We sell pneumatic spares online to machine builders and maintenance departments, mostly as single units sent by courier.
We need a double-acting air cylinder to ISO 15552, 63 mm bore and 150 mm stroke, that replaces any other cylinder of that standard.

1. Stroke 150 mm, +2/0, powered both ways by air of 1 to 10 bar.
2. Fixed interfaces: 271 mm between mounting faces; M8 fixing threads on a 56.5 mm square at both ends, taking a screw 16 mm deep; centring bosses 45 d11, the rear one 4 mm high; G3/8 ports; rod thread M16 x 1.5, 32 mm long, with lock nut, its shoulder 37 mm ahead of the front face when retracted.
3. Cross-section within 85 x 85 mm; mass under 3.5 kg.
4. At 6 bar it moves or lifts 95 kg on the customer's guide at up to 400 mm/s, or 23 kg at up to 800 mm/s.
5. Those loads reach either end without a hard knock and without outside absorbers. The user tunes each end with a common key. The setting holds, and the adjuster can't come right out under pressure.
6. It works our stocked magnetic switches, whose feet fit a T-slot 5.3 mm wide at the mouth, 6.5 mm inside and 5.2 mm deep. They must go in on at least two sides after the cylinder is bolted down.
7. Ambient -20 to +80 °C, filtered air, no added oil.
8. Parcels get dropped, and broken adjusters come back as returns. Nothing delicate may stand proud of the body.
9. Piston and rod seals can be changed with hand tools.
10. 10,000 a year, at 45 euros ex works.
11. The maker has foundry, machining, press, moulding, heading, welding and finishing shops, and buys profiles, bar, seals, bearings and fasteners from trade suppliers.

The designer's answer:

**What the air and the load ask for**

The bore gives 3,117 mm² of piston. At 6 bar that is 1,870 N out and, less a 20 mm rod, 1,682 N in. Lifting 95 kg takes 932 N, so the weaker direction still has 1.8 times the need. At 10 bar the push is 3,117 N, which sizes the rod and the stops.

Stopping is harder. With 1.1 kg of moving parts, 95 kg at 0.4 m/s carries 7.7 J, and so does 23 kg at 0.8 m/s. I design each end for 8 J. A 3 mm rubber stop alone would need a mean 2.7 kN on top of the air's push, even if it could squash flat. Trapped air working over 22 mm needs a mean of 364 N above that push. So air does the braking and a bumper takes only the last 0.5 J. I allow the trapped air 16 bar, which makes 5 kN on a cap.

**A barrel that carries the switches and the screws**

The usual choice is a round tube between caps held by four tie rods. The tube is cheap, but it has no slots, so every switch needs a clip-on holder. I take an extruded profile instead, with two T-slots on each of three sides and screw passages in its corners. It is 75 mm square and 204 mm long, in 6063-T6, bought drawn, honed and anodised. Only the ends are machined.

The thinnest wall under pressure, behind a slot's corner, is 3.2 mm. At 16 bar the hoop stress is about 1.6 x 31.5 / 3.2 = 16 MPa, far below the alloy's yield.

**Caps that let switches past**

Two caps, each 33.5 mm deep outside the barrel, complete the 271 mm. A front cap milled from a 75 x 76 x 70.5 mm block would start at about 1.1 kg and end near 0.3 kg. At 20,000 caps a year and 45 euros a cylinder, die casting in A380 wins. It asks for draft (1 degree outside, 1.8 to 3 degrees in most of the cores) and even walls, so four pockets core each cap from its mounting face, with ribs between them that are 2 mm thick at the crest.

On the three slotted sides the cap is sunk to 31.6 mm from the axis. The slot floors lie at 32.3 mm, so a switch slides in over the cap. Ramped lugs leave 6.7 mm lanes in line with the slots. The fourth side carries the port and the cushion needle. In line along the axis, their 16.7 and 10 mm mouths would use nearly all of the pad's 27.3 mm, so they sit side by side.

A 62.9 mm spigot enters the bore 10 mm deep and carries an O-ring. It is dished 55 mm across and 6 mm deep, which avoids a thick lump of casting. The piston's hub and bumper fill the dish at the stroke's end.

**One screw for two jobs**

The customer's M8 threads must lie where the cap is bolted to the barrel. Threads in the casting would send the customer's pull through die-cast aluminium. Instead each cap screw has a 25 mm long head, tapped M8 inside, and the pull passes straight into the barrel. Eight are cold headed in 23MnB4 and hardened.

Ten N m gives about 10 / (0.2 x 0.008) = 6.2 kN a screw, or 25 kN a cap, five times the 5 kN at the cushion's peak. The head bears on about 41 mm² of casting, so the pressure is near 150 MPa. That is close to the alloy's yield, and I don't tighten further.

**Braking on trapped air**

A 28 mm boss on each side of the piston enters a lip seal in the cap and closes the main way to the port. The remaining air leaves through a 2.5 mm bypass and past a brass needle in a 3 mm seat.

The lip seal floats in its groove, so fresh air lifts it on the return. With a fixed seal, fresh air would at first press on the rear boss alone: 616 mm², or 370 N at 6 bar, too little to lift 95 kg.

The needle has three turns of 0.5 mm and takes a 2 mm key. An O-ring seals it and resists turning. It stays at least 3.4 mm below the pad, out of reach of a knock. A barbed star washer would be the cheapest stop, but a key forced past it could lift it out, and pressure could then shoot the unscrewed needle at the user. A 2 mm key twists off near 2 N m, which drives the needle outward with about 2 / (0.2 x 0.005) = 2,000 N, and air at 10 bar adds 50 N. So a steel ring 3 mm thick is screwed in over the needle, with an M10 x 0.5 thread and threadlocker. About 50 mm² of casting holds it in shear at 41 MPa, under half the alloy's yield in shear. The thread is left-handed, so a needle turned out against the ring only tightens it.

**Piston and rod**

The piston is turned from 6061-T6, because moulds or dies can't release its ring grooves simply. It carries two lip rings, a split nylon guide band and, under the band, two half-ring magnets. A whole magnet ring couldn't pass over the 62.4 mm rim into its 50 mm groove.

The stop floors are 196 mm apart. Less two 3 mm bumpers and a 39.2 mm piston, 150.8 mm of travel remains.

The rod is 20 mm C45 bar, bought chromed and polished, a size for which seals and bushes are catalogue goods. At the thread relief, 13.7 mm across, 3,117 N makes 21 MPa. An M10 screw clamps boss, piston and boss against the rod's shoulder. At 24 N m it holds about 12 kN, four times the 2.8 kN pull at 10 bar. In the tapped stem, the rod's weakest section, that makes 12,000 / 97 = 124 MPa, under half of C45's yield. By -20 °C the 57 mm of clamped aluminium shrinks about 0.03 mm more than steel, and the clamp left then has to be worked out.

**Guiding the rod**

An oil-filled bronze bush, 20 x 28 x 20 mm, sits in the front cap's nose. A thin lined bush would have a 23 mm seat and leave the 45 mm centring boss round it 10.9 mm thick. This one leaves 8.4 mm, which casts better.

At full stroke, bush and piston band are 64 mm apart and the rod's tip is 216 mm beyond the bush's middle. A side force at the tip reaches the bush 4.4 times over. Hence the customer's guide must carry side loads.

**Bought parts and connections**

Rod seal with wiper, lip rings, cushion seals, O-rings, bush, magnets, piston screw and rod nut are bought. There is no wiring or hose on the cylinder. The customer's valve and exhaust throttles set the speed. For loads that are lowered, the carton holds a bought regulator with a return check valve. It feeds the lowering side at 0.035 bar below the supply for each kilogram, which for 95 kg is 932 / 2,803 = 0.33 MPa, or 3.3 bar, so that the air pushes less by the load's weight. At 800 mm/s, air moves through the 9 mm port passage at about 3,117 x 0.8 / 63.6 = 39 m/s.

**Assembly and service**

The piston group is stacked on the rod, with a spanner on its 17 mm flats while the screw is tightened. It slides into the barrel over 30 degree lead-ins. The front cap, already holding bush, seals and needle, goes over the rod, then the rear cap closes the barrel. An 8 mm key undoes either cap, and the threadlocker gives way to it.

**Check against the brief**

1. Stroke: 150.8 mm at nominal sizes, which leaves 0.8 mm down and 1.2 mm up; the tolerances of barrel, caps, piston and bumpers must be set to fit. Pressure: wall and clamp are sized above 10 bar; tightness and starting at 1 bar are to be tested.
2. Interfaces: met as drawn, at 271, 56.5, 44.85 (45 d11), 4 and 37 mm. The first 4.8 mm below the face is key socket, so a 16 mm deep screw finds 11.2 mm of full thread.
3. Section: met, 75 x 76 mm over the port pads. Mass: met, 2.8 to 3.0 kg by estimate.
4. Force: met, 1,682 N at worst against 932 N. Speed: to be tested.
5. Soft stop: to be tested on a level guide, where I estimate under 14 bar in the cushion at 8 J. In lowering at full speed, 95 kg adds 932 N x 22 mm = 20.5 J, too much for the cushion alone. With the carton's regulator at 2.7 bar, air and weight together push with 0.27 x 2,803 + 932 = 1,689 N, as 6 bar does on a level guide; this is to be tested with 95 kg coming down at 400 mm/s. Holding the setting: to be tested. Needle retention: met, since a 2 mm key twists off before the threaded ring gives way at 10 bar.
6. Switches: met for fit, on three sides, from an end that is free; between two mounting plates a switch must be under 33.5 mm long, so I need the length of your stocked ones. Switching is to be tested.
7. Temperature: to be tested. Frost and settling may take some 2.5 kN off a cap screw, which leaves 15 kN a cap, three times the cushion's peak. Heat adds clamp, so the pressure under the heads at +80 °C is still to be calculated. Without added oil, the bush runs on its own; a grease for the seals must be specified.
8. Parcels: met for the adjusters. The rod's thread is exposed, so it needs a push-on plastic sleeve, which isn't in the model yet.
9. Seals: met for piston and rod. A needle's O-ring lies behind the threaded ring, which takes a two-pin key.
10. Price: not costed, which must be done before release, and the regulator and the two threaded rings add to it. Cast caps, bought profile and bar, and catalogue seals serve it.
11. Shops: casting, heading, moulding and machining are covered; who hardens the cap screws is to be settled.

design.py (build123d, millimetres) builds the pieces and their assembly, and ends with product, the parts list, where each made piece names the folder of its shop programs.

FILE: design.py
"""Double-acting profile air cylinder to ISO 15552: bore 63, stroke 150, adjustable cushions, magnetic piston.

Screws, nut, needles, retainers, bumpers, O-rings and label are built along Z; all else along X, the bore's axis.
A turned outline is a list of (place along the axis, diameter).
"""
from functools import cache
from math import cos, pi, radians, sin, tan

from build123d import *


# ---- ISO 15552 interface
BORE, STROKE = 63, 150
SIDE = 75  # E
SCREW_PITCH = 56.5  # TG
LENGTH = 121 + STROKE  # between the mounting faces
PILOT_D = 44.85  # B, 45 d11
REAR_PILOT_L = 4  # VA
ROD_STANDOUT = 37  # WH
END_THREAD, END_PITCH, END_THREAD_L = 16, 1.5, 32  # KK, AM
PORT_D, PORT_PITCH, PORT_DRILL = 16.66, 1.337, 15.25  # EE, G3/8 to ISO 228
PORT_FULL_L, MOUNT_FULL_L = 12, 16  # full thread: the port's to ISO 1179-1, and BG
TAP_LEAD = 2.5  # pitches that a blind thread is tapped beyond its full length
HALF, CORNER = SIDE / 2, SCREW_PITCH / 2
CORNER_R = HALF - CORNER
CORNERS = [(CORNER, CORNER), (-CORNER, CORNER), (-CORNER, -CORNER), (CORNER, -CORNER)]
ACROSS_CORNERS = SCREW_PITCH * 2**0.5 + 2 * CORNER_R

# ---- Pose
EXTENDED, ROD_TURN, NEEDLE_OPEN = 42.5, -20, 1.5  # mm, degrees, turns

# ---- Caps, outside; x runs from the mounting face toward the barrel
CAP_L = 33.5
DRAFT, POCKET_DRAFT, PIN_DRAFT = 1, 1.8, 3
FACE_CORNER_R = CORNER_R - CAP_L * tan(radians(DRAFT))
EDGE_R, COUNTERSINK = 0.5, 0.3
WAIST, WAIST_R = 31.6, 2  # the sunk faces between the corner bosses
SLOT_SIDES = (0, 90, 270)  # far side, top and underside
SLOT_AT, LUG_GAP = 15.7, 6.7
LUG_FOOT, LUG_CREST, LUG_END, CREST_R = 19, 23.8, 26.5, 2
PAD_TOP, PAD_FROM, PAD_HALF, PAD_R, PAD_SLOPE, PAD_EDGE_R = 38.5, 6.2, 26.6, 4, 25, 0.8
HUB_D, RIB_W, RIB_SUNK = 46, 1.8, 3
POCKET_TO, POCKET_DEPTH, POCKET_R, FLOOR_R = 28.5, 30.5, 1.8, 0.7  # they core the cap from outside
PORT_POCKET_TO, PORT_POCKET_DEPTH, PORT_POCKET_DRAFT, PORT_BOSS_D = 33.5, 17, 2.2, 22
FLOOR_PINS, FLOOR_PIN_D, FLOOR_PIN_DEPTH = [(-29.8, -2.5), (-23, -16.4)], 3.8, 10  # y, z: they core that pocket's floor on both sides of the needle
NOSE_L, PILOT_L, NOSE_CONE_L, NOSE_D, NOSE_TIP_D = 27, 13, 3, 38, 37
REAR_RECESS_D, REAR_RECESS_FLOOR = 37, 2

# ---- Caps, inside
SPIGOT_D, SPIGOT_L = 62.9, 10
CAP_RING, CAP_GROOVE_D, CAP_GROOVE_W, CAP_GROOVE_AT = (59, 2), 59.8, 2.7, CAP_L + 4
CAP_FACE = CAP_L + SPIGOT_L
DISH_D, DISH_DEPTH = 55, 6  # thins the spigot; bumper and piston hub fill it at the stroke's end
STOP_FACE = CAP_FACE - DISH_DEPTH
WELL_FLOOR, WELL_D, WELL_DRAFT, WELL_MOUTH_D = 7, 30.2, 1.5, 32.2  # the cushion pocket
CUSHION_GROOVE_D, CUSHION_GROOVE_W, CUSHION_LIP = 36, 7, 2  # for a cushion seal 28 x 36 x 7
CUSHION_GROOVE_AT = STOP_FACE - CUSHION_LIP - CUSHION_GROOVE_W
BYPASS_D, BYPASS_Y = 2.5, -19.6  # to the room between the needle's thread and its seat
KIDNEY_R, KIDNEY_W, KIDNEY_SPAN, KIDNEY_DEPTH = 23.2, 6.4, 75, 7.5  # the bypass's mouth, 1.6 cm3 with its pin; no other coring opens to the cushion
SEAL_SEAT_D, SEAL_SEAT_L, SEAL_SUNK = 30, 11, 0.5  # for a rod seal and wiper 20 x 30
BEAD_D, BEAD_W, BEAD_AT = 32, 2, 2.5  # its snap groove
LAND_D = 21.5
BUSH_D, BUSH_PRESS, BUSH_BORE, BUSH_L, BUSH_AT = 28, 0.05, 20.03, 20, -14  # ISO 2795 sintered bush, s7 in an H7 seat; its bore as pressed in
PORT_X, PORT_Z = 18.5, 10.5
PORT_THREAD_L = round(PORT_FULL_L + TAP_LEAD * PORT_PITCH, 1)
PORT_DEPTH, PASSAGE_D, PASSAGE_DEPTH = 17.5, 9, 33
NEEDLE_X, NEEDLE_Z = 23.7, -10
RETAINER_SEAT_D, RETAINER_SEAT_DEPTH = 10, 3.4
RETAINER_PITCH, RETAINER_TAP_DEPTH = 0.5, 3  # M10 x 0.5, left-hand
NEEDLE_BORE, NEEDLE_BORE_DEPTH = 8, 10.2  # 1.3 stays under the shut needle's head, for a seat that beds in
NEEDLE_THREAD, NEEDLE_PITCH, NEEDLE_TAP_DEPTH = 5, 0.5, 18.6
SEAT_D, SEAT_DEPTH, SEAT_HOLE_DEPTH = 3, 21.5, 31
CORE_PINS = [(-30.8, -18, 5.2, 21), (-33.2, -10.5, 3.5, 30), (-34.6, 1.5, 3.5, 27), (-33.8, 8, 3.5, 29.5), (-29.7, 19.5, 5.2, 27),
             (-KIDNEY_R, -1.5, 4.6, 23)]  # y, z, d, floor; the last stands in the bypass's mouth
LUG_CORE_AT, LUG_CORE_L, LUG_CORE_W, LUG_CORE_FLOOR = 34.2, 21, 3, 26.5

# ---- Cap screws: the head carries the M8 mounting thread RT. Tightened to 10 N m with threadlocker
SCREW_D, SCREW_THREAD_PITCH, SCREW_DRILL, SCREW_CLEAR = 8, 1.25, 6.8, 8.4
HEAD_D, HEAD_R, HEAD_SUNK, COUNTERBORE_D = 11.5, 0.2, 0.3, 12.2
SOCKET_AF, SOCKET_MOUTH_D = 8.06, 9.6  # for an 8 mm key to ISO 2936
HEAD_L, HEAD_ROOT_R, SCREW_L, SCREW_NECK_L = 25, 0.4, 26, 2.5
SOCKET_DEPTH, HEAD_HOLE_L = 4.5, 21
HEAD_THREAD_L = round(MOUNT_FULL_L + TAP_LEAD * SCREW_THREAD_PITCH, 1)
SCREW_BLANK_D = round(SCREW_D - 0.65 * SCREW_THREAD_PITCH, 2)
HEAD_SEAT = HEAD_SUNK + HEAD_L

# ---- Barrel and label
BARREL_L = LENGTH - 2 * CAP_L
SLOT_MOUTH, SLOT_LIP = 5.3, 1.4
SLOT_W, SLOT_DEPTH = 6.5, 5.2  # the usual T-slot for cylinder switches
RIB_END, NOTCH_FLOOR = 21.5, 35.8
PANEL_HALF, GROOVE_FLOOR = 21.3, 35.3
HONED_D = BORE + 0.04  # cylinder profile as it is sold: drawn and honed to 63 H9, anodised, Ra 0.4
SCREW_PORT_D, BARREL_HOLE_L, BARREL_THREAD_L = 6, 25, 21  # extruded small, then drilled true to the bore
BORE_LEAD_L, BORE_LEAD_ANGLE = 1.5, 30  # lead-in for the seals
LABEL_W, LABEL_H, LABEL_T, LABEL_R, LABEL_X = 33, 31, 0.1, 1, 129

# ---- Piston group, x from the piston's middle
PISTON_D, RIM_HALF, PISTON_HUB_D, PISTON_HALF = 62.4, 15.6, 54, 19.6
LIP_GROOVE_D, LIP_GROOVE_W, LIP_GROOVE_AT = 53, 4.5, 8.6  # for lip rings 63 x 53 x 4.25
BAND_D, BAND_GROOVE_D, BAND_W, BAND_GROOVE_W, BAND_GAP = 62.85, 59.8, 11.6, 12, 4  # the gap takes 2.3 of growth when warm and damp
MAGNET_D, MAGNET_GROOVE_D, MAGNET_W, MAGNET_GROOVE_W = 59.6, 50, 5, 5.2
STEM_D, STEM_BORE = 14.96, 15
STEM_RING, STEM_GROOVE_D, STEM_GROOVE_W = (15, 2), 18.2, 2.7
BUMPER_D, BUMPER_T, BUMPER_BORE, BOSS_NECK_D = 53, 3, 24.3, 25  # the bumper is stretched onto the neck
BUMPER_LAND_D, BUMPER_WEB_T = 37, 2.4  # it lands on 770 mm2, clear of the lip over the cushion seal: 4 MPa at 10 bar
BOSS_NECK_W = BUMPER_WEB_T - 0.3  # the boss's shoulder squeezes the web against the piston
CHANNEL_W, CHANNEL_DEPTH = 5, 1  # across the bumper's face
BOSS_D, BOSS_L, BOSS_TIP_D, BOSS_TAPER_L = 28, 32, 25, 4  # cushions over 22 mm
BOSS_FLANGE, BOSS_BORE = 4, 20.2  # front boss
BOSS_PILOT_L, BOSS_SEAT, BOSS_HOLE, BOSS_COUNTERBORE = 6, 14, 10.5, 17  # rear boss
PISTON_SCREW, PISTON_SCREW_PITCH, PISTON_SCREW_L = 10, 1.5, 25  # 24 N m with threadlocker, 12 kN
PISTON_HOME = LENGTH - STOP_FACE - BUMPER_T - PISTON_HALF
TRAVEL = PISTON_HOME - PISTON_HALF - BUMPER_T - STOP_FACE  # from stop to stop, inside the stroke's tolerance of +2/0

# ---- Rod, x from the shoulder behind its thread
ROD_D = 19.97  # piston rod bar as it is sold: 20 f7, with 20 um of hard chrome polished to Ra 0.2
NECK_D, NECK_L, NECK_CONE_L = 19, 7, 2
FLATS_AF, FLATS_L = 17, 5.5
END_CHAMFER = 1.3
RELIEF_D, RELIEF_W = 13.7, 3
ROD_SHOULDER = ROD_STANDOUT + PISTON_HOME - PISTON_HALF - BOSS_FLANGE
ROD_END = ROD_STANDOUT + PISTON_HOME + PISTON_HALF + BOSS_PILOT_L - 1
ROD_TAP_L, ROD_HOLE_L = 20, 25
NUT_AF, NUT_T = 24, 8  # a jam nut for the host's fitting, parked at the shoulder

# ---- Cushion needle and its retainer, z down from the needle's top
RETAINER_HOLE, RETAINER_T, RETAINER_PILOT_D, RETAINER_PILOT_L = 4.6, 3, 9.3, 0.5
DRIVE_HOLE_D, DRIVE_HOLE_DEPTH, DRIVE_HOLE_AT = 1.4, 1.5, 3.5  # for a two-pin key
NEEDLE_TURNS = 3
NEEDLE_D, NEEDLE_HEAD_L, NEEDLE_THREAD_END, NEEDLE_L = 7.9, 4, 11.5, 19
NEEDLE_RING, NEEDLE_GROOVE_D, NEEDLE_GROOVE_W, NEEDLE_GROOVE_AT = (5.5, 1.5), 5.6, 2, 1.3
NEEDLE_RELIEF_D, NEEDLE_RELIEF_W, NEEDLE_STEM_D, NEEDLE_CONE = 4.3, 1.2, 3.6, 15
KEY_AF, KEY_DEPTH, KEY_HOLE_D, KEY_HOLE_DEPTH = 2.04, 2.2, 2, 3  # for a 2 mm key to ISO 2936
NEEDLE_SHUT = RETAINER_SEAT_DEPTH + NEEDLE_TURNS * NEEDLE_PITCH  # depth of its top when seated

# ---- Ratings
WORKING_BAR, MOST_BAR = 6, 10
PISTON_AREA = pi * BORE**2 / 4
PAYLOAD_KG, MOVING_KG, TOP_SPEED = 95, 1.1, 800  # mm/s
# Payload and top speed are the two ends of the cushions' mass and speed chart, and never hold together: 95 kg runs to 400 mm/s,
# and 800 mm/s takes 23 kg. More needs the host's shock absorbers. Each cushion sweeps 55 cm3 into 7 cm3 of dead air; at 6 bar,
# with throttled exhaust and the needle set, it stops CUSHION_J at under 14 bar and leaves the bumper less than IMPACT_J.
CUSHION_J, IMPACT_J, CUSHION_MOST_BAR = 8, 0.5, 16


def slope(degrees):
    return tan(radians(degrees))


def point_length(d):
    """Of a 140 degree drill."""
    return d / 2 * slope(20)


def well_d(x):
    return WELL_D + 2 * (x - WELL_FLOOR) * slope(WELL_DRAFT)


def needle_d(depth):
    """The needle's cone, which meets the seat's edge when it is shut."""
    return SEAT_D + 2 * (SEAT_DEPTH - NEEDLE_SHUT - depth) * slope(NEEDLE_CONE)


# ---- Turned outlines, each from the free end inward
SPIGOT = [(CAP_FACE, SPIGOT_D - 1.2), (CAP_FACE - 1.2, SPIGOT_D), (CAP_L, SPIGOT_D)]
WELL_MOUTH = [(CAP_FACE, DISH_D + 1), (CAP_FACE - 0.5, DISH_D), (STOP_FACE, DISH_D),
              (STOP_FACE, WELL_MOUTH_D + 1), (STOP_FACE - 0.5, WELL_MOUTH_D), (CUSHION_GROOVE_AT + 1, WELL_MOUTH_D)]
BUSH_SEAT = [(WELL_FLOOR + 0.5, BUSH_D + 0.8), (WELL_FLOOR - 1, BUSH_D), (BUSH_AT, BUSH_D), (BUSH_AT, LAND_D), (SEAL_SEAT_L - NOSE_L - 1, LAND_D)]
SEAL_SEAT = [(-NOSE_L, SEAL_SEAT_D + 0.8), (0.8 - NOSE_L, SEAL_SEAT_D), (SEAL_SEAT_L - NOSE_L, SEAL_SEAT_D)]
REAR_PILOT = [(-REAR_PILOT_L, PILOT_D - 1), (0.5 - REAR_PILOT_L, PILOT_D), (0, PILOT_D)]
ROD_TIP = [(-END_THREAD_L, END_THREAD - 2 * END_CHAMFER), (END_CHAMFER - END_THREAD_L, END_THREAD), (0, END_THREAD),
           (0, NECK_D - 0.6), (0.3, NECK_D), (NECK_L, NECK_D), (NECK_L + NECK_CONE_L, ROD_D)]
ROD_STEM = [(ROD_END, STEM_D - 1.2), (ROD_END - 1.5, STEM_D), (ROD_SHOULDER, STEM_D), (ROD_SHOULDER, ROD_D - 0.8), (ROD_SHOULDER - 0.4, ROD_D)]
PISTON_GROOVES = [(-LIP_GROOVE_AT - LIP_GROOVE_W, LIP_GROOVE_W, LIP_GROOVE_D), (-BAND_GROOVE_W / 2, BAND_GROOVE_W, BAND_GROOVE_D),
                  (-MAGNET_GROOVE_W / 2, MAGNET_GROOVE_W, MAGNET_GROOVE_D), (LIP_GROOVE_AT, LIP_GROOVE_W, LIP_GROOVE_D)]
PISTON_END = [(PISTON_HALF, PISTON_HUB_D - 0.8), (PISTON_HALF - 0.4, PISTON_HUB_D), (RIM_HALF, PISTON_HUB_D), (RIM_HALF, PISTON_D - 1.2), (RIM_HALF - 1, PISTON_D)]
PISTON_FRONT = [(-x, d) for x, d in PISTON_END]
PISTON_BORE = [(-PISTON_HALF, STEM_GROOVE_D + 0.4), (0.4 - PISTON_HALF, STEM_GROOVE_D), (STEM_GROOVE_W - PISTON_HALF, STEM_GROOVE_D),
               (STEM_GROOVE_W - PISTON_HALF, STEM_BORE), (PISTON_HALF, STEM_BORE)]
FRONT_BOSS_BORE = [(BOSS_L, BOSS_BORE + 0.6), (BOSS_L - 0.3, BOSS_BORE), (BOSS_FLANGE, BOSS_BORE), (BOSS_FLANGE, STEM_BORE + 0.8),
                   (BOSS_FLANGE - 0.4, STEM_BORE), (0, STEM_BORE)]
REAR_BOSS_PILOT = [(0, STEM_BORE + 0.8), (0.4, STEM_BORE), (BOSS_PILOT_L, STEM_BORE), (BOSS_PILOT_L, BOSS_HOLE)]
REAR_BOSS_BORE = [(BOSS_L, BOSS_COUNTERBORE + 1), (BOSS_L - 0.5, BOSS_COUNTERBORE), (BOSS_SEAT, BOSS_COUNTERBORE), (BOSS_SEAT, BOSS_HOLE)]
BOSS_NOSE = [(BOSS_L, BOSS_TIP_D), (BOSS_L - BOSS_TAPER_L, BOSS_D), (BOSS_NECK_W, BOSS_D)]
NEEDLE_CONE_FROM = SEAT_DEPTH - NEEDLE_SHUT - (NEEDLE_STEM_D - SEAT_D) / 2 / slope(NEEDLE_CONE)
NEEDLE = [(-NEEDLE_L, needle_d(NEEDLE_L)), (-NEEDLE_CONE_FROM, NEEDLE_STEM_D), (-NEEDLE_THREAD_END, NEEDLE_STEM_D),
          (-NEEDLE_THREAD_END, NEEDLE_RELIEF_D), (0.4 - NEEDLE_THREAD_END, NEEDLE_THREAD), (-NEEDLE_HEAD_L, NEEDLE_THREAD),
          (-NEEDLE_HEAD_L, NEEDLE_D - 0.6), (0.3 - NEEDLE_HEAD_L, NEEDLE_D), (0, NEEDLE_D)]

ALONG_Z = Plane(origin=(0, 0, 0), x_dir=(0, 0, 1), z_dir=(0, 1, 0))


# ---- Sketches
def section(outline, plane=Plane.XY):
    """Half section of a ring, about the plane's x axis."""
    with BuildSketch(plane) as sketch:
        with BuildLine():
            Polyline([(x, d / 2) for x, d in outline], close=True)
        make_face()
    return sketch.sketch


def full(outline, plane=Plane.XY):
    """The same, filled to the axis."""
    return section([(outline[0][0], 0), *outline, (outline[-1][0], 0)], plane)


def band(start, width, inner, outer, plane=Plane.XY):
    return section([(start, inner), (start + width, inner), (start + width, outer), (start, outer)], plane)


def drilled(outline, plane=Plane.XY):
    """A stepped hole that ends in the drill's point."""
    end, d = outline[-1]
    way = 1 if end > outline[0][0] else -1
    return section([(outline[0][0], 0), *outline, (end + way * point_length(d), 0)], plane)


def across(x):
    return Plane.YZ.offset(x)


def facing_out(x):
    return Plane(origin=(x, 0, 0), x_dir=(0, 1, 0), z_dir=(-1, 0, 0))


def into_pad(x, z):
    """Its x axis points into the cap from the port pad."""
    return Plane(origin=(x, -PAD_TOP, z), x_dir=(0, 1, 0), z_dir=(0, 0, 1))


def axis_of(plane):
    return Axis(plane.origin, plane.x_dir)


def sharp_corners(sketch):
    """The vertices at which two edges meet at an angle."""
    ends = [(edge @ t, edge % t) for edge in sketch.edges() for t in (0, 1)]

    def bent(point):
        a, b = [way for at, way in ends if (at - point).length < 1e-4]
        return abs(a.dot(b)) < 0.999
    return [v for v in sketch.vertices() if bent(Vector(v))]


@cache
def barrel_section():
    with BuildSketch() as profile:
        with GridLocations(SCREW_PITCH, SCREW_PITCH, 2, 2):
            Circle(CORNER_R)
        Rectangle(HALF, SCREW_PITCH, align=(Align.MAX, Align.CENTER))
        for turn in SLOT_SIDES:
            with Locations(Rot(Z=turn)):
                Rectangle(NOTCH_FLOOR, SCREW_PITCH, align=(Align.MIN, Align.CENTER))
                Rectangle(HALF, 2 * RIB_END, align=(Align.MIN, Align.CENTER))
        # sensor slots
        for turn in SLOT_SIDES:
            with Locations(*[Rot(Z=turn) * Pos(HALF - SLOT_DEPTH, y) for y in (SLOT_AT, -SLOT_AT)]):
                Rectangle(SLOT_DEPTH - SLOT_LIP, SLOT_W, align=(Align.MIN, Align.CENTER), mode=Mode.SUBTRACT)
                Rectangle(SLOT_DEPTH, SLOT_MOUTH, align=(Align.MIN, Align.CENTER), mode=Mode.SUBTRACT)
        # grooves beside the label's panel
        for s in (1, -1):
            groove = [(-HALF, s * PANEL_HALF), (-GROOVE_FLOOR, s * (PAD_HALF - 2)), (-GROOVE_FLOOR, s * (PAD_HALF - 0.8)), (-HALF, s * PAD_HALF)]
            Polygon(*groove[::s], align=None, mode=Mode.SUBTRACT)
        corners = sharp_corners(profile.sketch_local)
        under_lips = [v for v in corners if abs(max(abs(v.X), abs(v.Y)) - HALF + SLOT_LIP) < 0.01]
        fillet([v for v in corners if v not in under_lips], 0.5)
        fillet(sharp_corners(profile.sketch_local), 0.25)
        Circle(HONED_D / 2, mode=Mode.SUBTRACT)
        with GridLocations(SCREW_PITCH, SCREW_PITCH, 2, 2):
            Circle(SCREW_PORT_D / 2, mode=Mode.SUBTRACT)
    return profile.sketch


# ---- Made pieces
def make_barrel():
    with BuildPart() as barrel:
        extrude(Plane.YZ * barrel_section(), BARREL_L, dir=(1, 0, 0))
        for end, way in ((0, 1), (BARREL_L, -1)):
            lead_in = [(end, HONED_D + 2 * BORE_LEAD_L * slope(BORE_LEAD_ANGLE)), (end + way * BORE_LEAD_L, HONED_D)]
            revolve(full(lead_in), Axis.X, mode=Mode.SUBTRACT)
            with Locations(Plane(origin=(end, 0, 0), x_dir=(0, 1, 0), z_dir=(-way, 0, 0))), GridLocations(SCREW_PITCH, SCREW_PITCH, 2, 2):
                CounterSinkHole(SCREW_D / 2, SCREW_D / 2 + COUNTERSINK, BARREL_THREAD_L, 90)
                Hole(SCREW_DRILL / 2, BARREL_HOLE_L)
    return barrel.part


@cache
def cap_lugs():
    """The three ramped lugs on a cap's far side; switches slide in between them."""
    inner, outer, root = SLOT_AT - LUG_GAP / 2, SLOT_AT + LUG_GAP / 2, WAIST - 1.5
    with BuildPart() as lugs:
        with BuildSketch(across(CAP_L)):
            Polygon((root, -inner), (HALF, -inner), (HALF, inner), (root, inner), align=None)
            for s in (1, -1):
                side = [(root, s * outer), (HALF, s * outer), (HALF, s * LUG_END), (HALF - 1.5, s * CORNER), (root, s * CORNER)]
                Polygon(*side[::s], align=None)
        extrude(amount=LUG_FOOT - 2 - CAP_L, taper=DRAFT)
        run, rise = LUG_CREST - LUG_FOOT, HALF - WAIST
        with BuildSketch():
            Polygon((LUG_FOOT - run, WAIST - rise), (LUG_CREST + run, HALF + rise), (LUG_FOOT - run, HALF + rise), align=None)
        extrude(amount=HALF, both=True, mode=Mode.SUBTRACT)
        fillet(lugs.edges().filter_by_position(Axis.X, LUG_CREST - 1, LUG_CREST).filter_by_position(Axis.Y, HALF - 0.3, HALF), CREST_R)
    return lugs.part


def cored(mouths, depth, taper):
    """Drafted rooms with round floors."""
    with BuildPart() as rooms:
        extrude(mouths, depth, taper=taper)
        fillet(rooms.faces().filter_by(Axis.X).sort_by(SortBy.AREA)[:len(rooms.solids())].edges(), FLOOR_R)
    return rooms.part


def over_ribs():
    """The room in front of the four ribs, which stop short of the mounting face."""
    with BuildPart() as room:
        with BuildSketch(Plane.YZ):
            Rectangle(2 * (POCKET_TO - POCKET_R), 2 * (POCKET_TO - POCKET_R))
        extrude(amount=RIB_SUNK)
        for places, radius in (([(0, 0)], HUB_D / 2), (CORNERS, FACE_CORNER_R)):
            with Locations(Plane.YZ), Locations(*places):
                Cone(radius + 0.05, radius + 0.3, RIB_SUNK, align=(Align.CENTER, Align.CENTER, Align.MIN), mode=Mode.SUBTRACT)
    return room.part


def cap_pockets():
    """The four rooms in a mounting face, between hub, ribs and corner bosses."""
    with BuildPart() as pockets:
        with BuildSketch(Plane.YZ) as mouths:
            with Locations((-PORT_POCKET_TO, 0)):
                Rectangle(PORT_POCKET_TO + POCKET_TO, 2 * POCKET_TO, align=(Align.MIN, Align.CENTER))
            Circle(HUB_D / 2, mode=Mode.SUBTRACT)
            with GridLocations(SCREW_PITCH, SCREW_PITCH, 2, 2):
                Circle(FACE_CORNER_R, mode=Mode.SUBTRACT)
            for turn in (45, -45):
                Rectangle(2 * SIDE, RIB_W, rotation=turn, mode=Mode.SUBTRACT)
            fillet(sharp_corners(mouths.sketch_local), POCKET_R)
        over_port, *others = mouths.sketch.faces().sort_by(Axis.Y)
        add(cored(over_port, PORT_POCKET_DEPTH, PORT_POCKET_DRAFT))
        # the wall round the port rises into the pocket on its side
        with BuildSketch(Plane.XZ) as port_boss, Locations((PORT_X, PORT_Z + PORT_BOSS_D / 2)):
            SlotCenterToCenter(PORT_BOSS_D, PORT_BOSS_D, rotation=90)
        extrude(port_boss.sketch, HALF, mode=Mode.SUBTRACT)
        add(cored(others, POCKET_DEPTH, POCKET_DRAFT))
        with BuildSketch(across(PORT_POCKET_DEPTH - 1), mode=Mode.PRIVATE) as pins, Locations(*FLOOR_PINS):
            Circle(FLOOR_PIN_D / 2)
        add(cored(pins.sketch, FLOOR_PIN_DEPTH + 1, PIN_DRAFT))
        add(over_ribs())
    return pockets.part


@cache
def cap_body():
    """What both caps have alike as cast, with the mounting face at x = 0."""
    with BuildPart() as body:
        with BuildSketch(across(CAP_L)) as outline:
            with GridLocations(SCREW_PITCH, SCREW_PITCH, 2, 2):
                Circle(CORNER_R)
            Rectangle(SCREW_PITCH, 2 * WAIST)
            Rectangle(2 * WAIST, SCREW_PITCH)
            Rectangle(HALF, SCREW_PITCH, align=(Align.MAX, Align.CENTER))
            fillet(sharp_corners(outline.sketch_local), WAIST_R)
        extrude(amount=-CAP_L)
        draft(body.faces().filter_by(Axis.X, reverse=True), Plane(origin=(CAP_L, 0, 0), z_dir=(-1, 0, 0)), DRAFT)
        fillet(body.faces().sort_by(Axis.X)[0].edges(), EDGE_R)
        with Locations(*[Rot(X=turn) for turn in SLOT_SIDES]):
            add(cap_lugs())
        # port pad
        height = PAD_TOP - HALF + 1
        grow = height * slope(PAD_SLOPE)
        with BuildSketch(Plane.XZ.offset(PAD_TOP - height)) as pad:
            narrow, wide = [PAD_HALF + grow + (x - CAP_L) * slope(DRAFT) for x in (PAD_FROM, CAP_L + 3)]
            Polygon((PAD_FROM - grow, -narrow), (CAP_L + 3, -wide), (CAP_L + 3, wide), (PAD_FROM - grow, narrow), align=None)
            fillet(pad.vertices().group_by(Axis.X)[0], PAD_R + grow)
        extrude(amount=height, taper=PAD_SLOPE)
        fillet(body.faces().sort_by(Axis.Y)[0].edges().sort_by(Axis.X)[:-1], PAD_EDGE_R)
        split(bisect_by=across(CAP_L), keep=Keep.BOTTOM)
        add(cap_pockets(), mode=Mode.SUBTRACT)
    return body.part


@cache
def cap_cores():
    """The rooms that the die forms from the barrel's side: the cushion pocket, the bypass's mouth, and coring outside the O-ring."""
    with BuildPart() as cores:
        revolve(full([(WELL_FLOOR, WELL_D), (CAP_FACE + 1, well_d(CAP_FACE + 1))]), Axis.X)
        fillet(cores.edges().sort_by(Axis.X)[0], 0.5)
        with BuildSketch(mode=Mode.PRIVATE) as kidney:
            with BuildLine(mode=Mode.PRIVATE):
                path = CenterArc((0, 0), KIDNEY_R, 180 - KIDNEY_SPAN / 2, KIDNEY_SPAN)
            SlotArc(path, KIDNEY_W)
        add(cored(facing_out(STOP_FACE + 1) * kidney.sketch, KIDNEY_DEPTH + 1, PIN_DRAFT))
        for y, z, d, floor in CORE_PINS:
            with BuildSketch(mode=Mode.PRIVATE) as pin, Locations((y, -z)):
                Circle(d / 2)
            add(cored(facing_out(CAP_L + 1) * pin.sketch, CAP_L + 1 - floor, PIN_DRAFT))
        with BuildSketch(mode=Mode.PRIVATE) as in_lugs, Locations(*[Rot(Z=turn) * Pos(LUG_CORE_AT) for turn in SLOT_SIDES]):
            SlotOverall(LUG_CORE_L, LUG_CORE_W, rotation=90)
        add(cored(facing_out(CAP_L + 1) * in_lugs.sketch, CAP_L + 1 - LUG_CORE_FLOOR, PIN_DRAFT))
    return cores.part


@cache
def cap_machined():
    """The body with all that both caps have cut alike."""
    with BuildPart() as cap:
        add(cap_body())
        revolve(full(SPIGOT), Axis.X)
        add(cap_cores(), mode=Mode.SUBTRACT)
        revolve(band(CAP_GROOVE_AT, CAP_GROOVE_W, CAP_GROOVE_D, BORE), Axis.X, mode=Mode.SUBTRACT)
        revolve(full(WELL_MOUTH), Axis.X, mode=Mode.SUBTRACT)
        revolve(band(CUSHION_GROOVE_AT, CUSHION_GROOVE_W, 0, CUSHION_GROOVE_D), Axis.X, mode=Mode.SUBTRACT)
        # screw holes
        with Locations(facing_out(0)), GridLocations(SCREW_PITCH, SCREW_PITCH, 2, 2):
            CounterSinkHole(COUNTERBORE_D / 2, COUNTERBORE_D / 2 + COUNTERSINK, HEAD_SEAT, 90)
            Hole(SCREW_CLEAR / 2, CAP_FACE)
        # G3/8 port and its passage to the cushion pocket
        port = into_pad(PORT_X, PORT_Z)
        revolve(drilled([(0, PORT_D + 0.4), (0.2, PORT_D), (PORT_THREAD_L, PORT_D), (PORT_THREAD_L, PORT_DRILL), (PORT_DEPTH, PORT_DRILL),
                         (PORT_DEPTH + point_length(PORT_DRILL - PASSAGE_D), PASSAGE_D), (PASSAGE_DEPTH, PASSAGE_D)], port),
                axis_of(port), mode=Mode.SUBTRACT)
        # retainer's seat, needle's bore, thread and seat
        needle, core = into_pad(NEEDLE_X, NEEDLE_Z), NEEDLE_THREAD - NEEDLE_PITCH
        revolve(drilled([(0, RETAINER_SEAT_D + 0.4), (0.2, RETAINER_SEAT_D), (RETAINER_TAP_DEPTH, RETAINER_SEAT_D),
                         (RETAINER_TAP_DEPTH, RETAINER_SEAT_D - RETAINER_PITCH), (RETAINER_SEAT_DEPTH, RETAINER_SEAT_D - RETAINER_PITCH),
                         (RETAINER_SEAT_DEPTH, NEEDLE_BORE + 0.7), (RETAINER_SEAT_DEPTH + 0.6, NEEDLE_BORE), (NEEDLE_BORE_DEPTH, NEEDLE_BORE),
                         (NEEDLE_BORE_DEPTH, NEEDLE_THREAD), (NEEDLE_TAP_DEPTH, NEEDLE_THREAD), (NEEDLE_TAP_DEPTH, core),
                         (SEAT_DEPTH, core), (SEAT_DEPTH, SEAT_D), (SEAT_HOLE_DEPTH, SEAT_D)], needle),
                axis_of(needle), mode=Mode.SUBTRACT)
        # bypass from the barrel to the room round the needle
        bypass = Plane(origin=(0, BYPASS_Y, NEEDLE_Z))
        revolve(drilled([(CAP_FACE, BYPASS_D), (NEEDLE_X, BYPASS_D)], bypass), axis_of(bypass), mode=Mode.SUBTRACT)
    return cap.part


def nose(stock=0):
    """Half section of the front cap's nose; as cast, the locating boss has stock and draft."""
    with BuildSketch() as sketch:
        add(full([(-NOSE_L, NOSE_TIP_D), (-PILOT_L - NOSE_CONE_L, NOSE_D), (0.4 * stock - PILOT_L, PILOT_D + stock), (0, PILOT_D + 2 * stock)]))
        fillet(sketch.vertices().group_by(Axis.X)[0].sort_by(Axis.Y)[-1], 0.8)
    return sketch.sketch


def rear_recess():
    with BuildSketch() as sketch:
        depth = REAR_RECESS_FLOOR + REAR_PILOT_L
        add(full([(-REAR_PILOT_L, REAR_RECESS_D), (REAR_RECESS_FLOOR, REAR_RECESS_D - 2 * depth * slope(PIN_DRAFT))]))
        fillet(sketch.vertices().group_by(Axis.X)[-1].sort_by(Axis.Y)[-1], 1.5)
    return sketch.sketch


def make_front_cap():
    with BuildPart() as cap:
        add(cap_machined())
        revolve(nose(), Axis.X)
        revolve(full(SEAL_SEAT), Axis.X, mode=Mode.SUBTRACT)
        revolve(band(BEAD_AT - NOSE_L, BEAD_W, 0, BEAD_D), Axis.X, mode=Mode.SUBTRACT)
        revolve(full(BUSH_SEAT), Axis.X, mode=Mode.SUBTRACT)
    return cap.part


def make_rear_cap():
    with BuildPart() as cap:
        add(cap_machined())
        revolve(full(REAR_PILOT), Axis.X)
        revolve(rear_recess(), Axis.X, mode=Mode.SUBTRACT)
        mirror(about=Plane.YZ, mode=Mode.REPLACE)
    return cap.part


def make_cap_screw():
    with BuildPart() as screw:
        revolve(full([(-SCREW_L, SCREW_D - 1.6), (0.8 - SCREW_L, SCREW_D), (-SCREW_NECK_L, SCREW_D), (-SCREW_NECK_L, SCREW_BLANK_D),
                      (0, SCREW_BLANK_D), (0, HEAD_D), (HEAD_L, HEAD_D)], ALONG_Z), Axis.Z)
        fillet(screw.edges().filter_by(GeomType.CIRCLE).filter_by_position(Axis.Z, -0.1, 0.1).sort_by(SortBy.RADIUS)[0], HEAD_ROOT_R)
        fillet(screw.edges().filter_by(GeomType.CIRCLE).group_by(SortBy.RADIUS)[-1], HEAD_R)
        with Locations((0, 0, HEAD_L)):
            Hole(SCREW_DRILL / 2, HEAD_HOLE_L)
            CounterSinkHole(SCREW_D / 2, SOCKET_MOUTH_D / 2, HEAD_THREAD_L, 90)
        with BuildSketch(Plane.XY.offset(HEAD_L)):
            RegularPolygon(SOCKET_AF / 2, 6, major_radius=False)
        extrude(amount=-SOCKET_DEPTH, mode=Mode.SUBTRACT)
    return screw.part


def make_rod():
    with BuildPart() as rod:
        revolve(full(ROD_TIP + ROD_STEM[::-1]), Axis.X)
        revolve(band(-RELIEF_W, RELIEF_W, RELIEF_D, NECK_D), Axis.X, mode=Mode.SUBTRACT)
        with Locations((0, FLATS_AF, 0), (0, -FLATS_AF, 0)):
            Box(FLATS_L, FLATS_AF, ROD_D, align=(Align.MIN, Align.CENTER, Align.CENTER), mode=Mode.SUBTRACT)
        core = PISTON_SCREW - PISTON_SCREW_PITCH
        revolve(drilled([(ROD_END, PISTON_SCREW + 2 * COUNTERSINK), (ROD_END - COUNTERSINK, PISTON_SCREW), (ROD_END - ROD_TAP_L, PISTON_SCREW),
                         (ROD_END - ROD_TAP_L, core), (ROD_END - ROD_HOLE_L, core)]), Axis.X, mode=Mode.SUBTRACT)
    return rod.part


def make_piston():
    with BuildPart() as piston:
        revolve(section(PISTON_FRONT + PISTON_END[::-1] + PISTON_BORE[::-1]), Axis.X)
        for start, width, d in PISTON_GROOVES:
            revolve(band(start, width, d, BORE), Axis.X, mode=Mode.SUBTRACT)
    return piston.part


def cushion_boss(bore):
    """x runs from the piston's face; the neck there clamps a bumper."""
    with BuildPart() as boss:
        revolve(full([*BOSS_NOSE, (BOSS_NECK_W, BOSS_NECK_D), (0, BOSS_NECK_D)]), Axis.X)
        revolve(full(bore), Axis.X, mode=Mode.SUBTRACT)
    return boss.part


def make_front_boss():
    return cushion_boss(FRONT_BOSS_BORE)


def make_rear_boss():
    return cushion_boss(REAR_BOSS_BORE + REAR_BOSS_PILOT[::-1])


def make_bumper():
    """Only its rim lands; the thinner web and the channels let air through to the whole piston while it lies on the cap."""
    with BuildPart() as bumper:
        lean, step = 2 * BUMPER_T * slope(DRAFT), BUMPER_T - BUMPER_WEB_T
        revolve(section([(0, BUMPER_BORE), (0, BUMPER_D), (BUMPER_T, BUMPER_D - lean), (BUMPER_T, BUMPER_LAND_D),
                         (BUMPER_WEB_T, BUMPER_LAND_D - 2 * step), (BUMPER_WEB_T, BUMPER_BORE + lean)], ALONG_Z), Axis.Z)
        with BuildSketch(Plane.XZ, Plane.YZ), Locations((0, BUMPER_T - CHANNEL_DEPTH / 2)):
            Trapezoid(CHANNEL_W, CHANNEL_DEPTH, 75, rotation=180)
        extrude(amount=BUMPER_D, both=True, mode=Mode.SUBTRACT)
    return bumper.part


def make_wear_ring():
    """Drafted both ways from its middle."""
    lean = BAND_W * slope(0.5)
    with BuildPart() as ring:
        revolve(section([(-BAND_W / 2, BAND_D - lean), (0, BAND_D), (BAND_W / 2, BAND_D - lean),
                         (BAND_W / 2, BAND_GROOVE_D + lean), (0, BAND_GROOVE_D), (-BAND_W / 2, BAND_GROOVE_D + lean)]), Axis.X)
        with BuildSketch():
            wide, narrow = BAND_GAP / 2 + BAND_W * slope(DRAFT), BAND_GAP / 2
            Polygon((-BAND_W, -wide), (0, -narrow), (BAND_W, -wide), (BAND_W, wide), (0, narrow), (-BAND_W, wide), align=None)
        extrude(amount=BORE, mode=Mode.SUBTRACT)
    return ring.part


def make_needle():
    with BuildPart() as needle:
        revolve(full(NEEDLE, ALONG_Z), Axis.Z)
        revolve(band(-NEEDLE_GROOVE_AT, -NEEDLE_GROOVE_W, NEEDLE_GROOVE_D, NEEDLE_BORE, ALONG_Z), Axis.Z, mode=Mode.SUBTRACT)
        revolve(band(-NEEDLE_HEAD_L, -NEEDLE_RELIEF_W, NEEDLE_RELIEF_D, NEEDLE_BORE, ALONG_Z), Axis.Z, mode=Mode.SUBTRACT)
        revolve(drilled([(0, KEY_HOLE_D + 1), (-0.5, KEY_HOLE_D), (-KEY_HOLE_DEPTH, KEY_HOLE_D)], ALONG_Z), Axis.Z, mode=Mode.SUBTRACT)
        with BuildSketch():
            RegularPolygon(KEY_AF / 2, 6, major_radius=False)
        extrude(amount=-KEY_DEPTH, mode=Mode.SUBTRACT)
    return needle.part


def make_retainer():
    """A ring with a left-hand thread: a needle that turns out against it only tightens it. The needle's key passes through."""
    with BuildPart() as retainer:
        revolve(section([(0, RETAINER_HOLE), (0, RETAINER_PILOT_D), (RETAINER_PILOT_L, RETAINER_PILOT_D), (RETAINER_PILOT_L, RETAINER_SEAT_D),
                         (RETAINER_T - 0.2, RETAINER_SEAT_D), (RETAINER_T, RETAINER_SEAT_D - 0.4), (RETAINER_T, RETAINER_HOLE)], ALONG_Z), Axis.Z)
        with Locations((0, DRIVE_HOLE_AT, RETAINER_T), (0, -DRIVE_HOLE_AT, RETAINER_T)):
            Hole(DRIVE_HOLE_D / 2, DRIVE_HOLE_DEPTH)
    return retainer.part


def make_label():
    with BuildPart() as label:
        with BuildSketch():
            RectangleRounded(LABEL_W, LABEL_H, LABEL_R)
        extrude(amount=LABEL_T)
    return label.part


# ---- Bought pieces; lips are drawn as moulded, a little into what they seal on
def moulded_ring(outline):
    with BuildPart() as ring:
        revolve(section(outline), Axis.X)
    return ring.part


def make_rod_seal():
    """Wiper outward, snap bead outside, pressure lips toward the piston."""
    bead = BEAD_AT - SEAL_SUNK
    return moulded_ring([(0, SEAL_SEAT_D), (bead, SEAL_SEAT_D), (bead + 0.3, BEAD_D - 0.2), (bead + BEAD_W - 0.8, BEAD_D - 0.2),
                         (bead + BEAD_W, SEAL_SEAT_D), (7, SEAL_SEAT_D), (10.3, 30.7), (10.3, 28.4), (6, 26.6), (6, 23.4), (10.3, 21.6),
                         (10.3, 19.2), (6, 20.4), (2, 20.6), (-0.4, 19.5), (-0.4, 21.2), (1.8, 22.6), (1.8, 24), (0, 24.4)])


def make_piston_seal():
    """x runs from its heel to its lips."""
    return moulded_ring([(0, LIP_GROOVE_D), (4.25, LIP_GROOVE_D - 0.7), (4.25, 54.8), (1.8, 56.6), (1.8, 59.4), (4.25, 61.4),
                         (4.25, BORE + 0.7), (0, PISTON_D - 0.2)])


def make_cushion_seal():
    """Floats in its groove: trapped air seats its plain face; fresh air lifts it and passes through the notches."""
    width = CUSHION_GROOVE_W - 0.5
    with BuildPart() as seal:
        revolve(section([(0, BOSS_D + 1.4), (0, CUSHION_GROOVE_D - 1.2), (width, CUSHION_GROOVE_D - 1.2), (width, BOSS_D + 3.6), (2.5, BOSS_D + 3),
                         (5.2, BOSS_D + 1), (4.8, BOSS_D - 0.8)]), Axis.X)
        with BuildSketch(across(width)):
            with PolarLocations(CUSHION_GROOVE_D / 2 - 1, 6):
                Rectangle(4.5, 5)
        extrude(amount=-1.2, mode=Mode.SUBTRACT)
    return seal.part


def make_bush():
    with BuildPart() as bush:
        revolve(band(0, BUSH_L, BUSH_BORE, BUSH_D + BUSH_PRESS), Axis.X)
        chamfer(bush.edges().filter_by(GeomType.CIRCLE), 0.4)
    return bush.part


def make_magnet():
    with BuildPart() as magnet:
        revolve(band(-MAGNET_W / 2, MAGNET_W, MAGNET_GROOVE_D + 0.1, MAGNET_D), Axis.X)
        split(bisect_by=Plane.XY.offset(0.1))
    return magnet.part


def make_o_ring(bore, cord):
    with BuildPart() as ring:
        Torus((bore + cord) / 2, cord / 2)
    return ring.part


def make_piston_screw():
    with BuildPart() as screw:
        revolve(full([(-PISTON_SCREW_L, 8.8), (0.6 - PISTON_SCREW_L, PISTON_SCREW), (0, PISTON_SCREW), (0, 16), (9, 16), (10, 14.2)], ALONG_Z), Axis.Z)
        with BuildSketch(Plane.XY.offset(10)):
            RegularPolygon(4, 6, major_radius=False)
        extrude(amount=-5.5, mode=Mode.SUBTRACT)
    return screw.part


def make_rod_nut():
    corners = NUT_AF / cos(pi / 6)
    with BuildPart() as nut:
        with BuildSketch():
            RegularPolygon(corners / 2, 6)
        extrude(amount=NUT_T)
        revolve(section([(0, END_THREAD + 1), (0, NUT_AF - 0.5), (1.5, corners + 0.5), (NUT_T - 1.5, corners + 0.5), (NUT_T, NUT_AF - 0.5),
                         (NUT_T, END_THREAD + 1), (NUT_T - 0.5, END_THREAD), (0.5, END_THREAD)], ALONG_Z), Axis.Z, mode=Mode.INTERSECT)
    return nut.part

if __name__ == "__main__":
    front, rear = Pos(0, 0, HALF), Pos(LENGTH, 0, HALF)
    flip, forward, backward, upright = Rot(Z=180), Rot(Y=-90), Rot(Y=90), Rot(X=90)
    shoulder = Pos(-ROD_STANDOUT - EXTENDED, 0, HALF) * Rot(X=ROD_TURN)
    piston = Pos(PISTON_HOME - EXTENDED, 0, HALF) * Rot(X=ROD_TURN)
    caps, piston_sides = (front, rear * flip), (piston * flip, piston)
    corners = [Pos(0, y, z) for y, z in CORNERS]
    needle_at = [[x, -PAD_TOP, HALF + NEEDLE_Z] for x in (NEEDLE_X, LENGTH - NEEDLE_X)]
    pads = [Pos(*at) * upright for at in needle_at]
    needles = [pad * Pos(Z=NEEDLE_OPEN * NEEDLE_PITCH - NEEDLE_SHUT) for pad in pads]
    cap_screw, needle, retainer, bumper = make_cap_screw(), make_needle(), make_retainer(), make_bumper()
    cushion_seal, piston_seal, magnet = make_cushion_seal(), make_piston_seal(), make_magnet()
    cap_ring, needle_ring = make_o_ring(*CAP_RING), make_o_ring(*NEEDLE_RING)

    assembly = Compound(children=[
        front * Pos(CAP_L) * make_barrel(),  # Barrel-1
        front * make_front_cap(),  # Front cap-1
        rear * make_rear_cap(),  # Rear cap-1
        *[cap * corner * Pos(HEAD_SEAT) * forward * cap_screw for cap in caps for corner in corners],  # Cap screw
        *[cap * Pos(CAP_GROOVE_AT + CAP_GROOVE_W / 2) * backward * cap_ring for cap in caps],  # Cap O-ring
        *[cap * Pos(CUSHION_GROOVE_AT) * cushion_seal for cap in caps],  # Cushion seal
        front * Pos(BUSH_AT) * make_bush(),  # Rod bush-1
        front * Pos(SEAL_SUNK - NOSE_L) * make_rod_seal(),  # Rod seal-1
        *[place * needle for place in needles],  # Needle
        *[place * Pos(Z=-NEEDLE_GROOVE_AT - NEEDLE_GROOVE_W / 2) * needle_ring for place in needles],  # Needle O-ring
        *[pad * Pos(Z=-RETAINER_SEAT_DEPTH) * retainer for pad in pads],  # Needle retainer
        Pos(LABEL_X, -HALF, HALF) * upright * make_label(),  # Label-1
        shoulder * make_rod(),  # Rod-1
        shoulder * forward * Rot(Z=90) * make_rod_nut(),  # Rod nut-1
        piston * make_piston(),  # Piston-1
        piston * flip * Pos(PISTON_HALF) * make_front_boss(),  # Front cushion boss-1
        piston * Pos(PISTON_HALF) * make_rear_boss(),  # Rear cushion boss-1
        piston * Pos(PISTON_HALF + BOSS_SEAT) * backward * make_piston_screw(),  # Piston screw-1
        piston * Pos(STEM_GROOVE_W / 2 - PISTON_HALF) * backward * make_o_ring(*STEM_RING),  # Piston O-ring-1
        *[side * Pos(LIP_GROOVE_AT) * piston_seal for side in piston_sides],  # Piston seal
        *[side * Pos(PISTON_HALF) * backward * bumper for side in piston_sides],  # Bumper
        *[piston * Rot(X=turn) * magnet for turn in (0, 180)],  # Magnet half
        piston * make_wear_ring(),  # Wear ring-1
    ])

    def thread(male, d, pitch, start, end):
        return {"male": male, "d": d, "pitch": pitch, "from": start, "to": end}

    def cap_threads(way):
        return [thread(False, PORT_D, PORT_PITCH, [way * PORT_X, -PAD_TOP, PORT_Z], [way * PORT_X, PORT_THREAD_L - PAD_TOP, PORT_Z]),
                thread(False, NEEDLE_THREAD, NEEDLE_PITCH, [way * NEEDLE_X, NEEDLE_BORE_DEPTH - PAD_TOP, NEEDLE_Z],
                       [way * NEEDLE_X, NEEDLE_TAP_DEPTH - PAD_TOP, NEEDLE_Z]),
                thread(False, RETAINER_SEAT_D, RETAINER_PITCH, [way * NEEDLE_X, -PAD_TOP, NEEDLE_Z],
                       [way * NEEDLE_X, RETAINER_TAP_DEPTH - PAD_TOP, NEEDLE_Z])]

    def o_ring(size):
        return {"bought": "ORING {}x{}".format(*size), "material": "rubber NBR", "finish": "black rubber"}

    def put(copies, way, travel):
        return {"put": copies if isinstance(copies, list) else [copies], "from": way, "travel": travel}

    def cap_steps(n, inner):
        """What both caps get; inner is the way to the barrel."""
        return [put(f"Cushion seal-{n}", inner, 20), put(f"Cap O-ring-{n}", inner, 20),
                {"group": f"needle {n}", "steps": [{"put": [f"Needle-{n}"]}, put(f"Needle O-ring-{n}", port_side, 10)]},
                put(f"@needle {n}", port_side, 30), put(f"Needle retainer-{n}", port_side, 10)]

    def air_ways(end, face, way, stop):
        """From the port to the chamber; and, with the boss in its seal, back past the needle."""
        port, chamber = [face + way * PORT_X, 2 - PAD_TOP, HALF + PORT_Z], [face + way * (CAP_FACE + 2), 0, HALF + KIDNEY_R]
        cushioned = {"rod.slide": stop - way * 10}
        return [{"of": "air", "bar": MOST_BAR, "in": port, "out": chamber},
                {"of": "air", "bar": MOST_BAR, "in": chamber, "out": port,
                 "open": {**cushioned, f"{end} cushion": opened}, "shut": {**cushioned, f"{end} cushion": shut}}]

    ahead, behind, port_side = [-1, 0, 0], [1, 0, 0], [0, -1, 0]
    magnet_way = Vector(0, 0, 1).rotate(Axis.X, ROD_TURN)
    tip = [-ROD_STANDOUT - EXTENDED - END_THREAD_L, 0, HALF]
    home, out = -EXTENDED, round(TRAVEL - EXTENDED, 1)
    shut, opened = -360 * NEEDLE_OPEN, 360 * (NEEDLE_TURNS - NEEDLE_OPEN)
    push, most_push = [round(PISTON_AREA * bar / 10) for bar in (WORKING_BAR, MOST_BAR)]
    chart = [{"kg": PAYLOAD_KG, "mm_s": 10 * int(100 * (2 * CUSHION_J / (PAYLOAD_KG + MOVING_KG)) ** 0.5)},
             {"kg": int(2 * CUSHION_J / (TOP_SPEED / 1000) ** 2 - MOVING_KG), "mm_s": TOP_SPEED}]
    ends = ((1, "front", "Front cap-1"), (2, "rear", "Rear cap-1"))

    product = {
        "name": "ISO 15552 pneumatic cylinder DNC 63 x 150 PPV-A",
        "yearly": 10000,
        "pieces": {
            "Barrel": {"folder": "barrel", "material": "aluminium 6063-T6", "finish": "anodised aluminium",
                       "threads": [thread(False, SCREW_D, SCREW_THREAD_PITCH, [x, y, z], [x + way * BARREL_THREAD_L, y, z])
                                   for x, way in ((0, 1), (BARREL_L, -1)) for y, z in CORNERS]},
            "Front cap": {"folder": "front_cap", "material": "aluminium A380", "finish": "#a3a4a2 paint", "threads": cap_threads(1)},
            "Rear cap": {"folder": "rear_cap", "material": "aluminium A380", "finish": "#a3a4a2 paint", "threads": cap_threads(-1)},
            "Cap screw": {"folder": "cap_screw", "material": "bolt steel 23MnB4", "finish": "nickel",
                          "threads": [thread(True, SCREW_D, SCREW_THREAD_PITCH, [0, 0, -SCREW_NECK_L], [0, 0, -SCREW_L]),
                                      thread(False, SCREW_D, SCREW_THREAD_PITCH, [0, 0, HEAD_L - SOCKET_DEPTH], [0, 0, HEAD_L - HEAD_THREAD_L])]},
            "Rod": {"folder": "rod", "material": "steel C45", "finish": "chrome",
                    "threads": [thread(True, END_THREAD, END_PITCH, [-RELIEF_W, 0, 0], [-END_THREAD_L, 0, 0]),
                                thread(False, PISTON_SCREW, PISTON_SCREW_PITCH, [ROD_END, 0, 0], [ROD_END - ROD_TAP_L, 0, 0])]},
            "Piston": {"folder": "piston", "material": "aluminium 6061-T6", "finish": "aluminium"},
            "Front cushion boss": {"folder": "front_boss", "material": "aluminium 6061-T6", "finish": "aluminium"},
            "Rear cushion boss": {"folder": "rear_boss", "material": "aluminium 6061-T6", "finish": "aluminium"},
            "Wear ring": {"folder": "wear_ring", "material": "PA6", "finish": "#e8e4d8 plastic", "flexible": True},  # PA66
            "Bumper": {"folder": "bumper", "material": "TPU", "finish": "#e6dfc4 rubber"},  # 94 Shore A
            "Needle": {"folder": "needle", "material": "brass C360", "finish": "brass",
                       "threads": [thread(True, NEEDLE_THREAD, NEEDLE_PITCH, [0, 0, -NEEDLE_HEAD_L - NEEDLE_RELIEF_W], [0, 0, -NEEDLE_THREAD_END])]},
            "Needle retainer": {"folder": "retainer", "material": "steel C45", "finish": "zinc steel",
                                "threads": [thread(True, RETAINER_SEAT_D, RETAINER_PITCH, [0, 0, RETAINER_T], [0, 0, RETAINER_PILOT_L])]},
            "Label": {"folder": "label", "material": "PET", "finish": "white plastic"},
            "Rod seal": {"bought": "pneumatic rod seal with wiper 20 x 30 x 10.7, polyurethane, 16 bar", "material": "TPU", "finish": "#1f9a78 rubber", "grams": 4},
            "Piston seal": {"bought": "pneumatic piston lip seal 63 x 53 x 4.25, NBR, 16 bar", "material": "rubber NBR", "finish": "black rubber", "grams": 4},
            "Cushion seal": {"bought": "pneumatic cushion lip seal 28 x 36 x 7, polyurethane, 16 bar", "material": "TPU", "finish": "#e6dfc4 rubber", "grams": 2},
            "Rod bush": {"bought": "oil-filled sintered bronze bush ISO 2795 20 x 28 x 20", "material": "sintered bronze", "finish": "bronze", "grams": 39},
            "Magnet half": {"bought": "bonded ferrite half ring magnet 59.6 x 50 x 5, axial", "material": "ferrite", "finish": "#3a322e plastic", "grams": 7},
            "Cap O-ring": o_ring(CAP_RING),
            "Needle O-ring": o_ring(NEEDLE_RING),
            "Piston O-ring": o_ring(STEM_RING),
            "Piston screw": {"bought": f"ISO4762 M{PISTON_SCREW}x{PISTON_SCREW_L}"},
            "Rod nut": {"bought": f"ISO4035 M{END_THREAD}x{END_PITCH}", "finish": "zinc steel"},  # with this fine thread it is ISO 8675
        },
        "bodies": {
            "housing": ["Barrel-1", "Front cap-1", "Rear cap-1"],
            "piston and rod": ["Rod-1", "Rod nut-1", "Piston-1", "Front cushion boss-1", "Rear cushion boss-1", "Piston screw-1", "Piston O-ring-1",
                               "Piston seal-1", "Piston seal-2", "Bumper-1", "Bumper-2", "Magnet half-1", "Magnet half-2", "Wear ring-1"],
            **{f"{end} needle": [f"Needle-{n}", f"Needle O-ring-{n}"] for n, end, cap in ends},
        },
        "joins": [["Rod bush-1", "Front cap-1", "press"], ["Rod seal-1", "Front cap-1", "snap"], ["Label-1", "Barrel-1", "glue"],
                  *[[f"Needle retainer-{n}", cap, "glue"] for n, end, cap in ends],  # threadlocker
                  ["Bumper-1", "Front cushion boss-1", "press"], ["Bumper-2", "Rear cushion boss-1", "press"],
                  ["Piston screw-1", "Rod-1", "glue"], *[[f"Cap screw-{n}", "Barrel-1", "glue"] for n in range(1, 9)]],  # threadlocker that a key undoes
        "joints": [
            {"name": "rod", "type": "turn-slide", "on": "housing", "moves": "piston and rod", "at": [0, 0, HALF], "axis": ahead,
             "range": {"slide": [home, out], "turn": [-180, 180]}},  # air drives the stroke; the turn is undriven and has no end
            *[{"name": f"{end} cushion", "type": "screw", "on": "housing", "moves": f"{end} needle", "at": needle_at[n - 1], "axis": port_side,
               "pitch": NEEDLE_PITCH, "range": [shut, opened], "holds_by": [f"Needle O-ring-{n}", cap]} for n, end, cap in ends],
        ],
        "stops": [
            {"joint": "rod.slide", "at": out, "between": ["Bumper-1", "Front cap-1"]},
            {"joint": "rod.slide", "at": home, "between": ["Bumper-2", "Rear cap-1"]},
            *[{"joint": f"{end} cushion", "at": shut, "between": [f"Needle-{n}", cap]} for n, end, cap in ends],
            *[{"joint": f"{end} cushion", "at": opened, "between": [f"Needle-{n}", f"Needle retainer-{n}"]} for n, end, cap in ends],
        ],
        # Supply: air of 1 to 10 bar from the host's 5/2 valve; the rear port extends, the front port retracts. It has no electrics.
        # The host's exhaust throttles keep the speed within the mass and speed chart under "spec".
        # A load that is lowered needs the carton's regulator on the lowering side, 0.035 bar below the supply for each kg.
        # Rated and peak are the push at 6 and 10 bar; the pull is 1,682 and 2,803 N
        "drives": [{"joint": "rod.slide", "by": ["Barrel-1", "Piston-1"], "rated": push, "peak": most_push, "speed": TOP_SPEED, "brake": False}],
        "tools": [{"on": "Rod-1", "at": tip, "payload_kg": PAYLOAD_KG}],  # moved along the rod on the host's guide, never hung from its side
        "order": [
            {"put": ["Barrel-1"]},
            {"group": "rod", "steps": [
                {"put": ["Rod-1"]},
                {"group": "front boss", "steps": [{"put": ["Front cushion boss-1"]}, put("Bumper-1", behind, 10)]},
                put("@front boss", behind, 90),
                {"group": "piston", "steps": [
                    {"put": ["Piston-1"]}, put("Magnet half-1", list(magnet_way), 40), put("Magnet half-2", list(-magnet_way), 40),
                    put("Wear ring-1", behind, 30), put("Piston seal-1", ahead, 15), put("Piston seal-2", behind, 15), put("Piston O-ring-1", ahead, 10)]},
                put("@piston", behind, 60),
                {"group": "rear boss", "steps": [{"put": ["Rear cushion boss-1"]}, put("Bumper-2", ahead, 10)]},
                put("@rear boss", behind, 20), put("Piston screw-1", behind, 50)]},
            put("@rod", ahead, BARREL_L),
            {"group": "front cap", "steps": [{"put": ["Front cap-1"]}, put("Rod bush-1", behind, 65), put("Rod seal-1", ahead, 20), *cap_steps(1, behind)]},
            put("@front cap", ahead, 170), put([f"Cap screw-{n}" for n in (1, 2, 3, 4)], ahead, 60),
            {"group": "rear cap", "steps": [{"put": ["Rear cap-1"]}, *cap_steps(2, ahead)]},
            put("@rear cap", behind, 30), put([f"Cap screw-{n}" for n in (5, 6, 7, 8)], behind, 60),
            put("Rod nut-1", ahead, 40), put("Label-1", port_side, 10),
        ],
        "show": [
            {"move": {"rod.slide": out}, "seconds": 1},
            {"move": {"rod.slide": home}, "seconds": 1.2},
            {"move": {"front cushion": -360, "rear cushion": -360, "rod.turn": 90}, "seconds": 1},
            {"move": {"rod.slide": out}, "seconds": 1.2},
            {"move": {"rod.slide": 0}, "seconds": 1},
            {"move": {"front cushion": 0, "rear cushion": 0, "rod.turn": 0}, "seconds": 0.8},
        ],
        "carries": [{"on": ["Rod-1"], "newtons": most_push, "way": behind}],
        "stands": False,
        "mounted": ["Front cap-1", "Rear cap-1"],  # either face or both, by the threads in the cap screws' heads
        "spec": {
            "size": [LENGTH + REAR_PILOT_L - tip[0], HALF + PAD_TOP, SIDE],
            "grams": 2800,
            "mates": [["Front cap-1", "G3/8"], ["Rear cap-1", "G3/8"], ["Rod-1", "M16x1.5"], ["Cap screw-1", "M8"],
                      ["Front cap-1", f"holes {SCREW_PITCH}"], ["Rear cap-1", f"holes {SCREW_PITCH}"]],
            "cushion": {"joules": CUSHION_J, "impact_joules": IMPACT_J, "mass_and_speed": chart},
            "loads": [{"in": "Barrel-1", "bar": CUSHION_MOST_BAR}, {"on": "Rod-1", "newtons": most_push, "way": behind, "at": tip}],
            "flows": [*air_ways("front", 0, 1, out), *air_ways("rear", LENGTH, -1, home)],
        },
    }
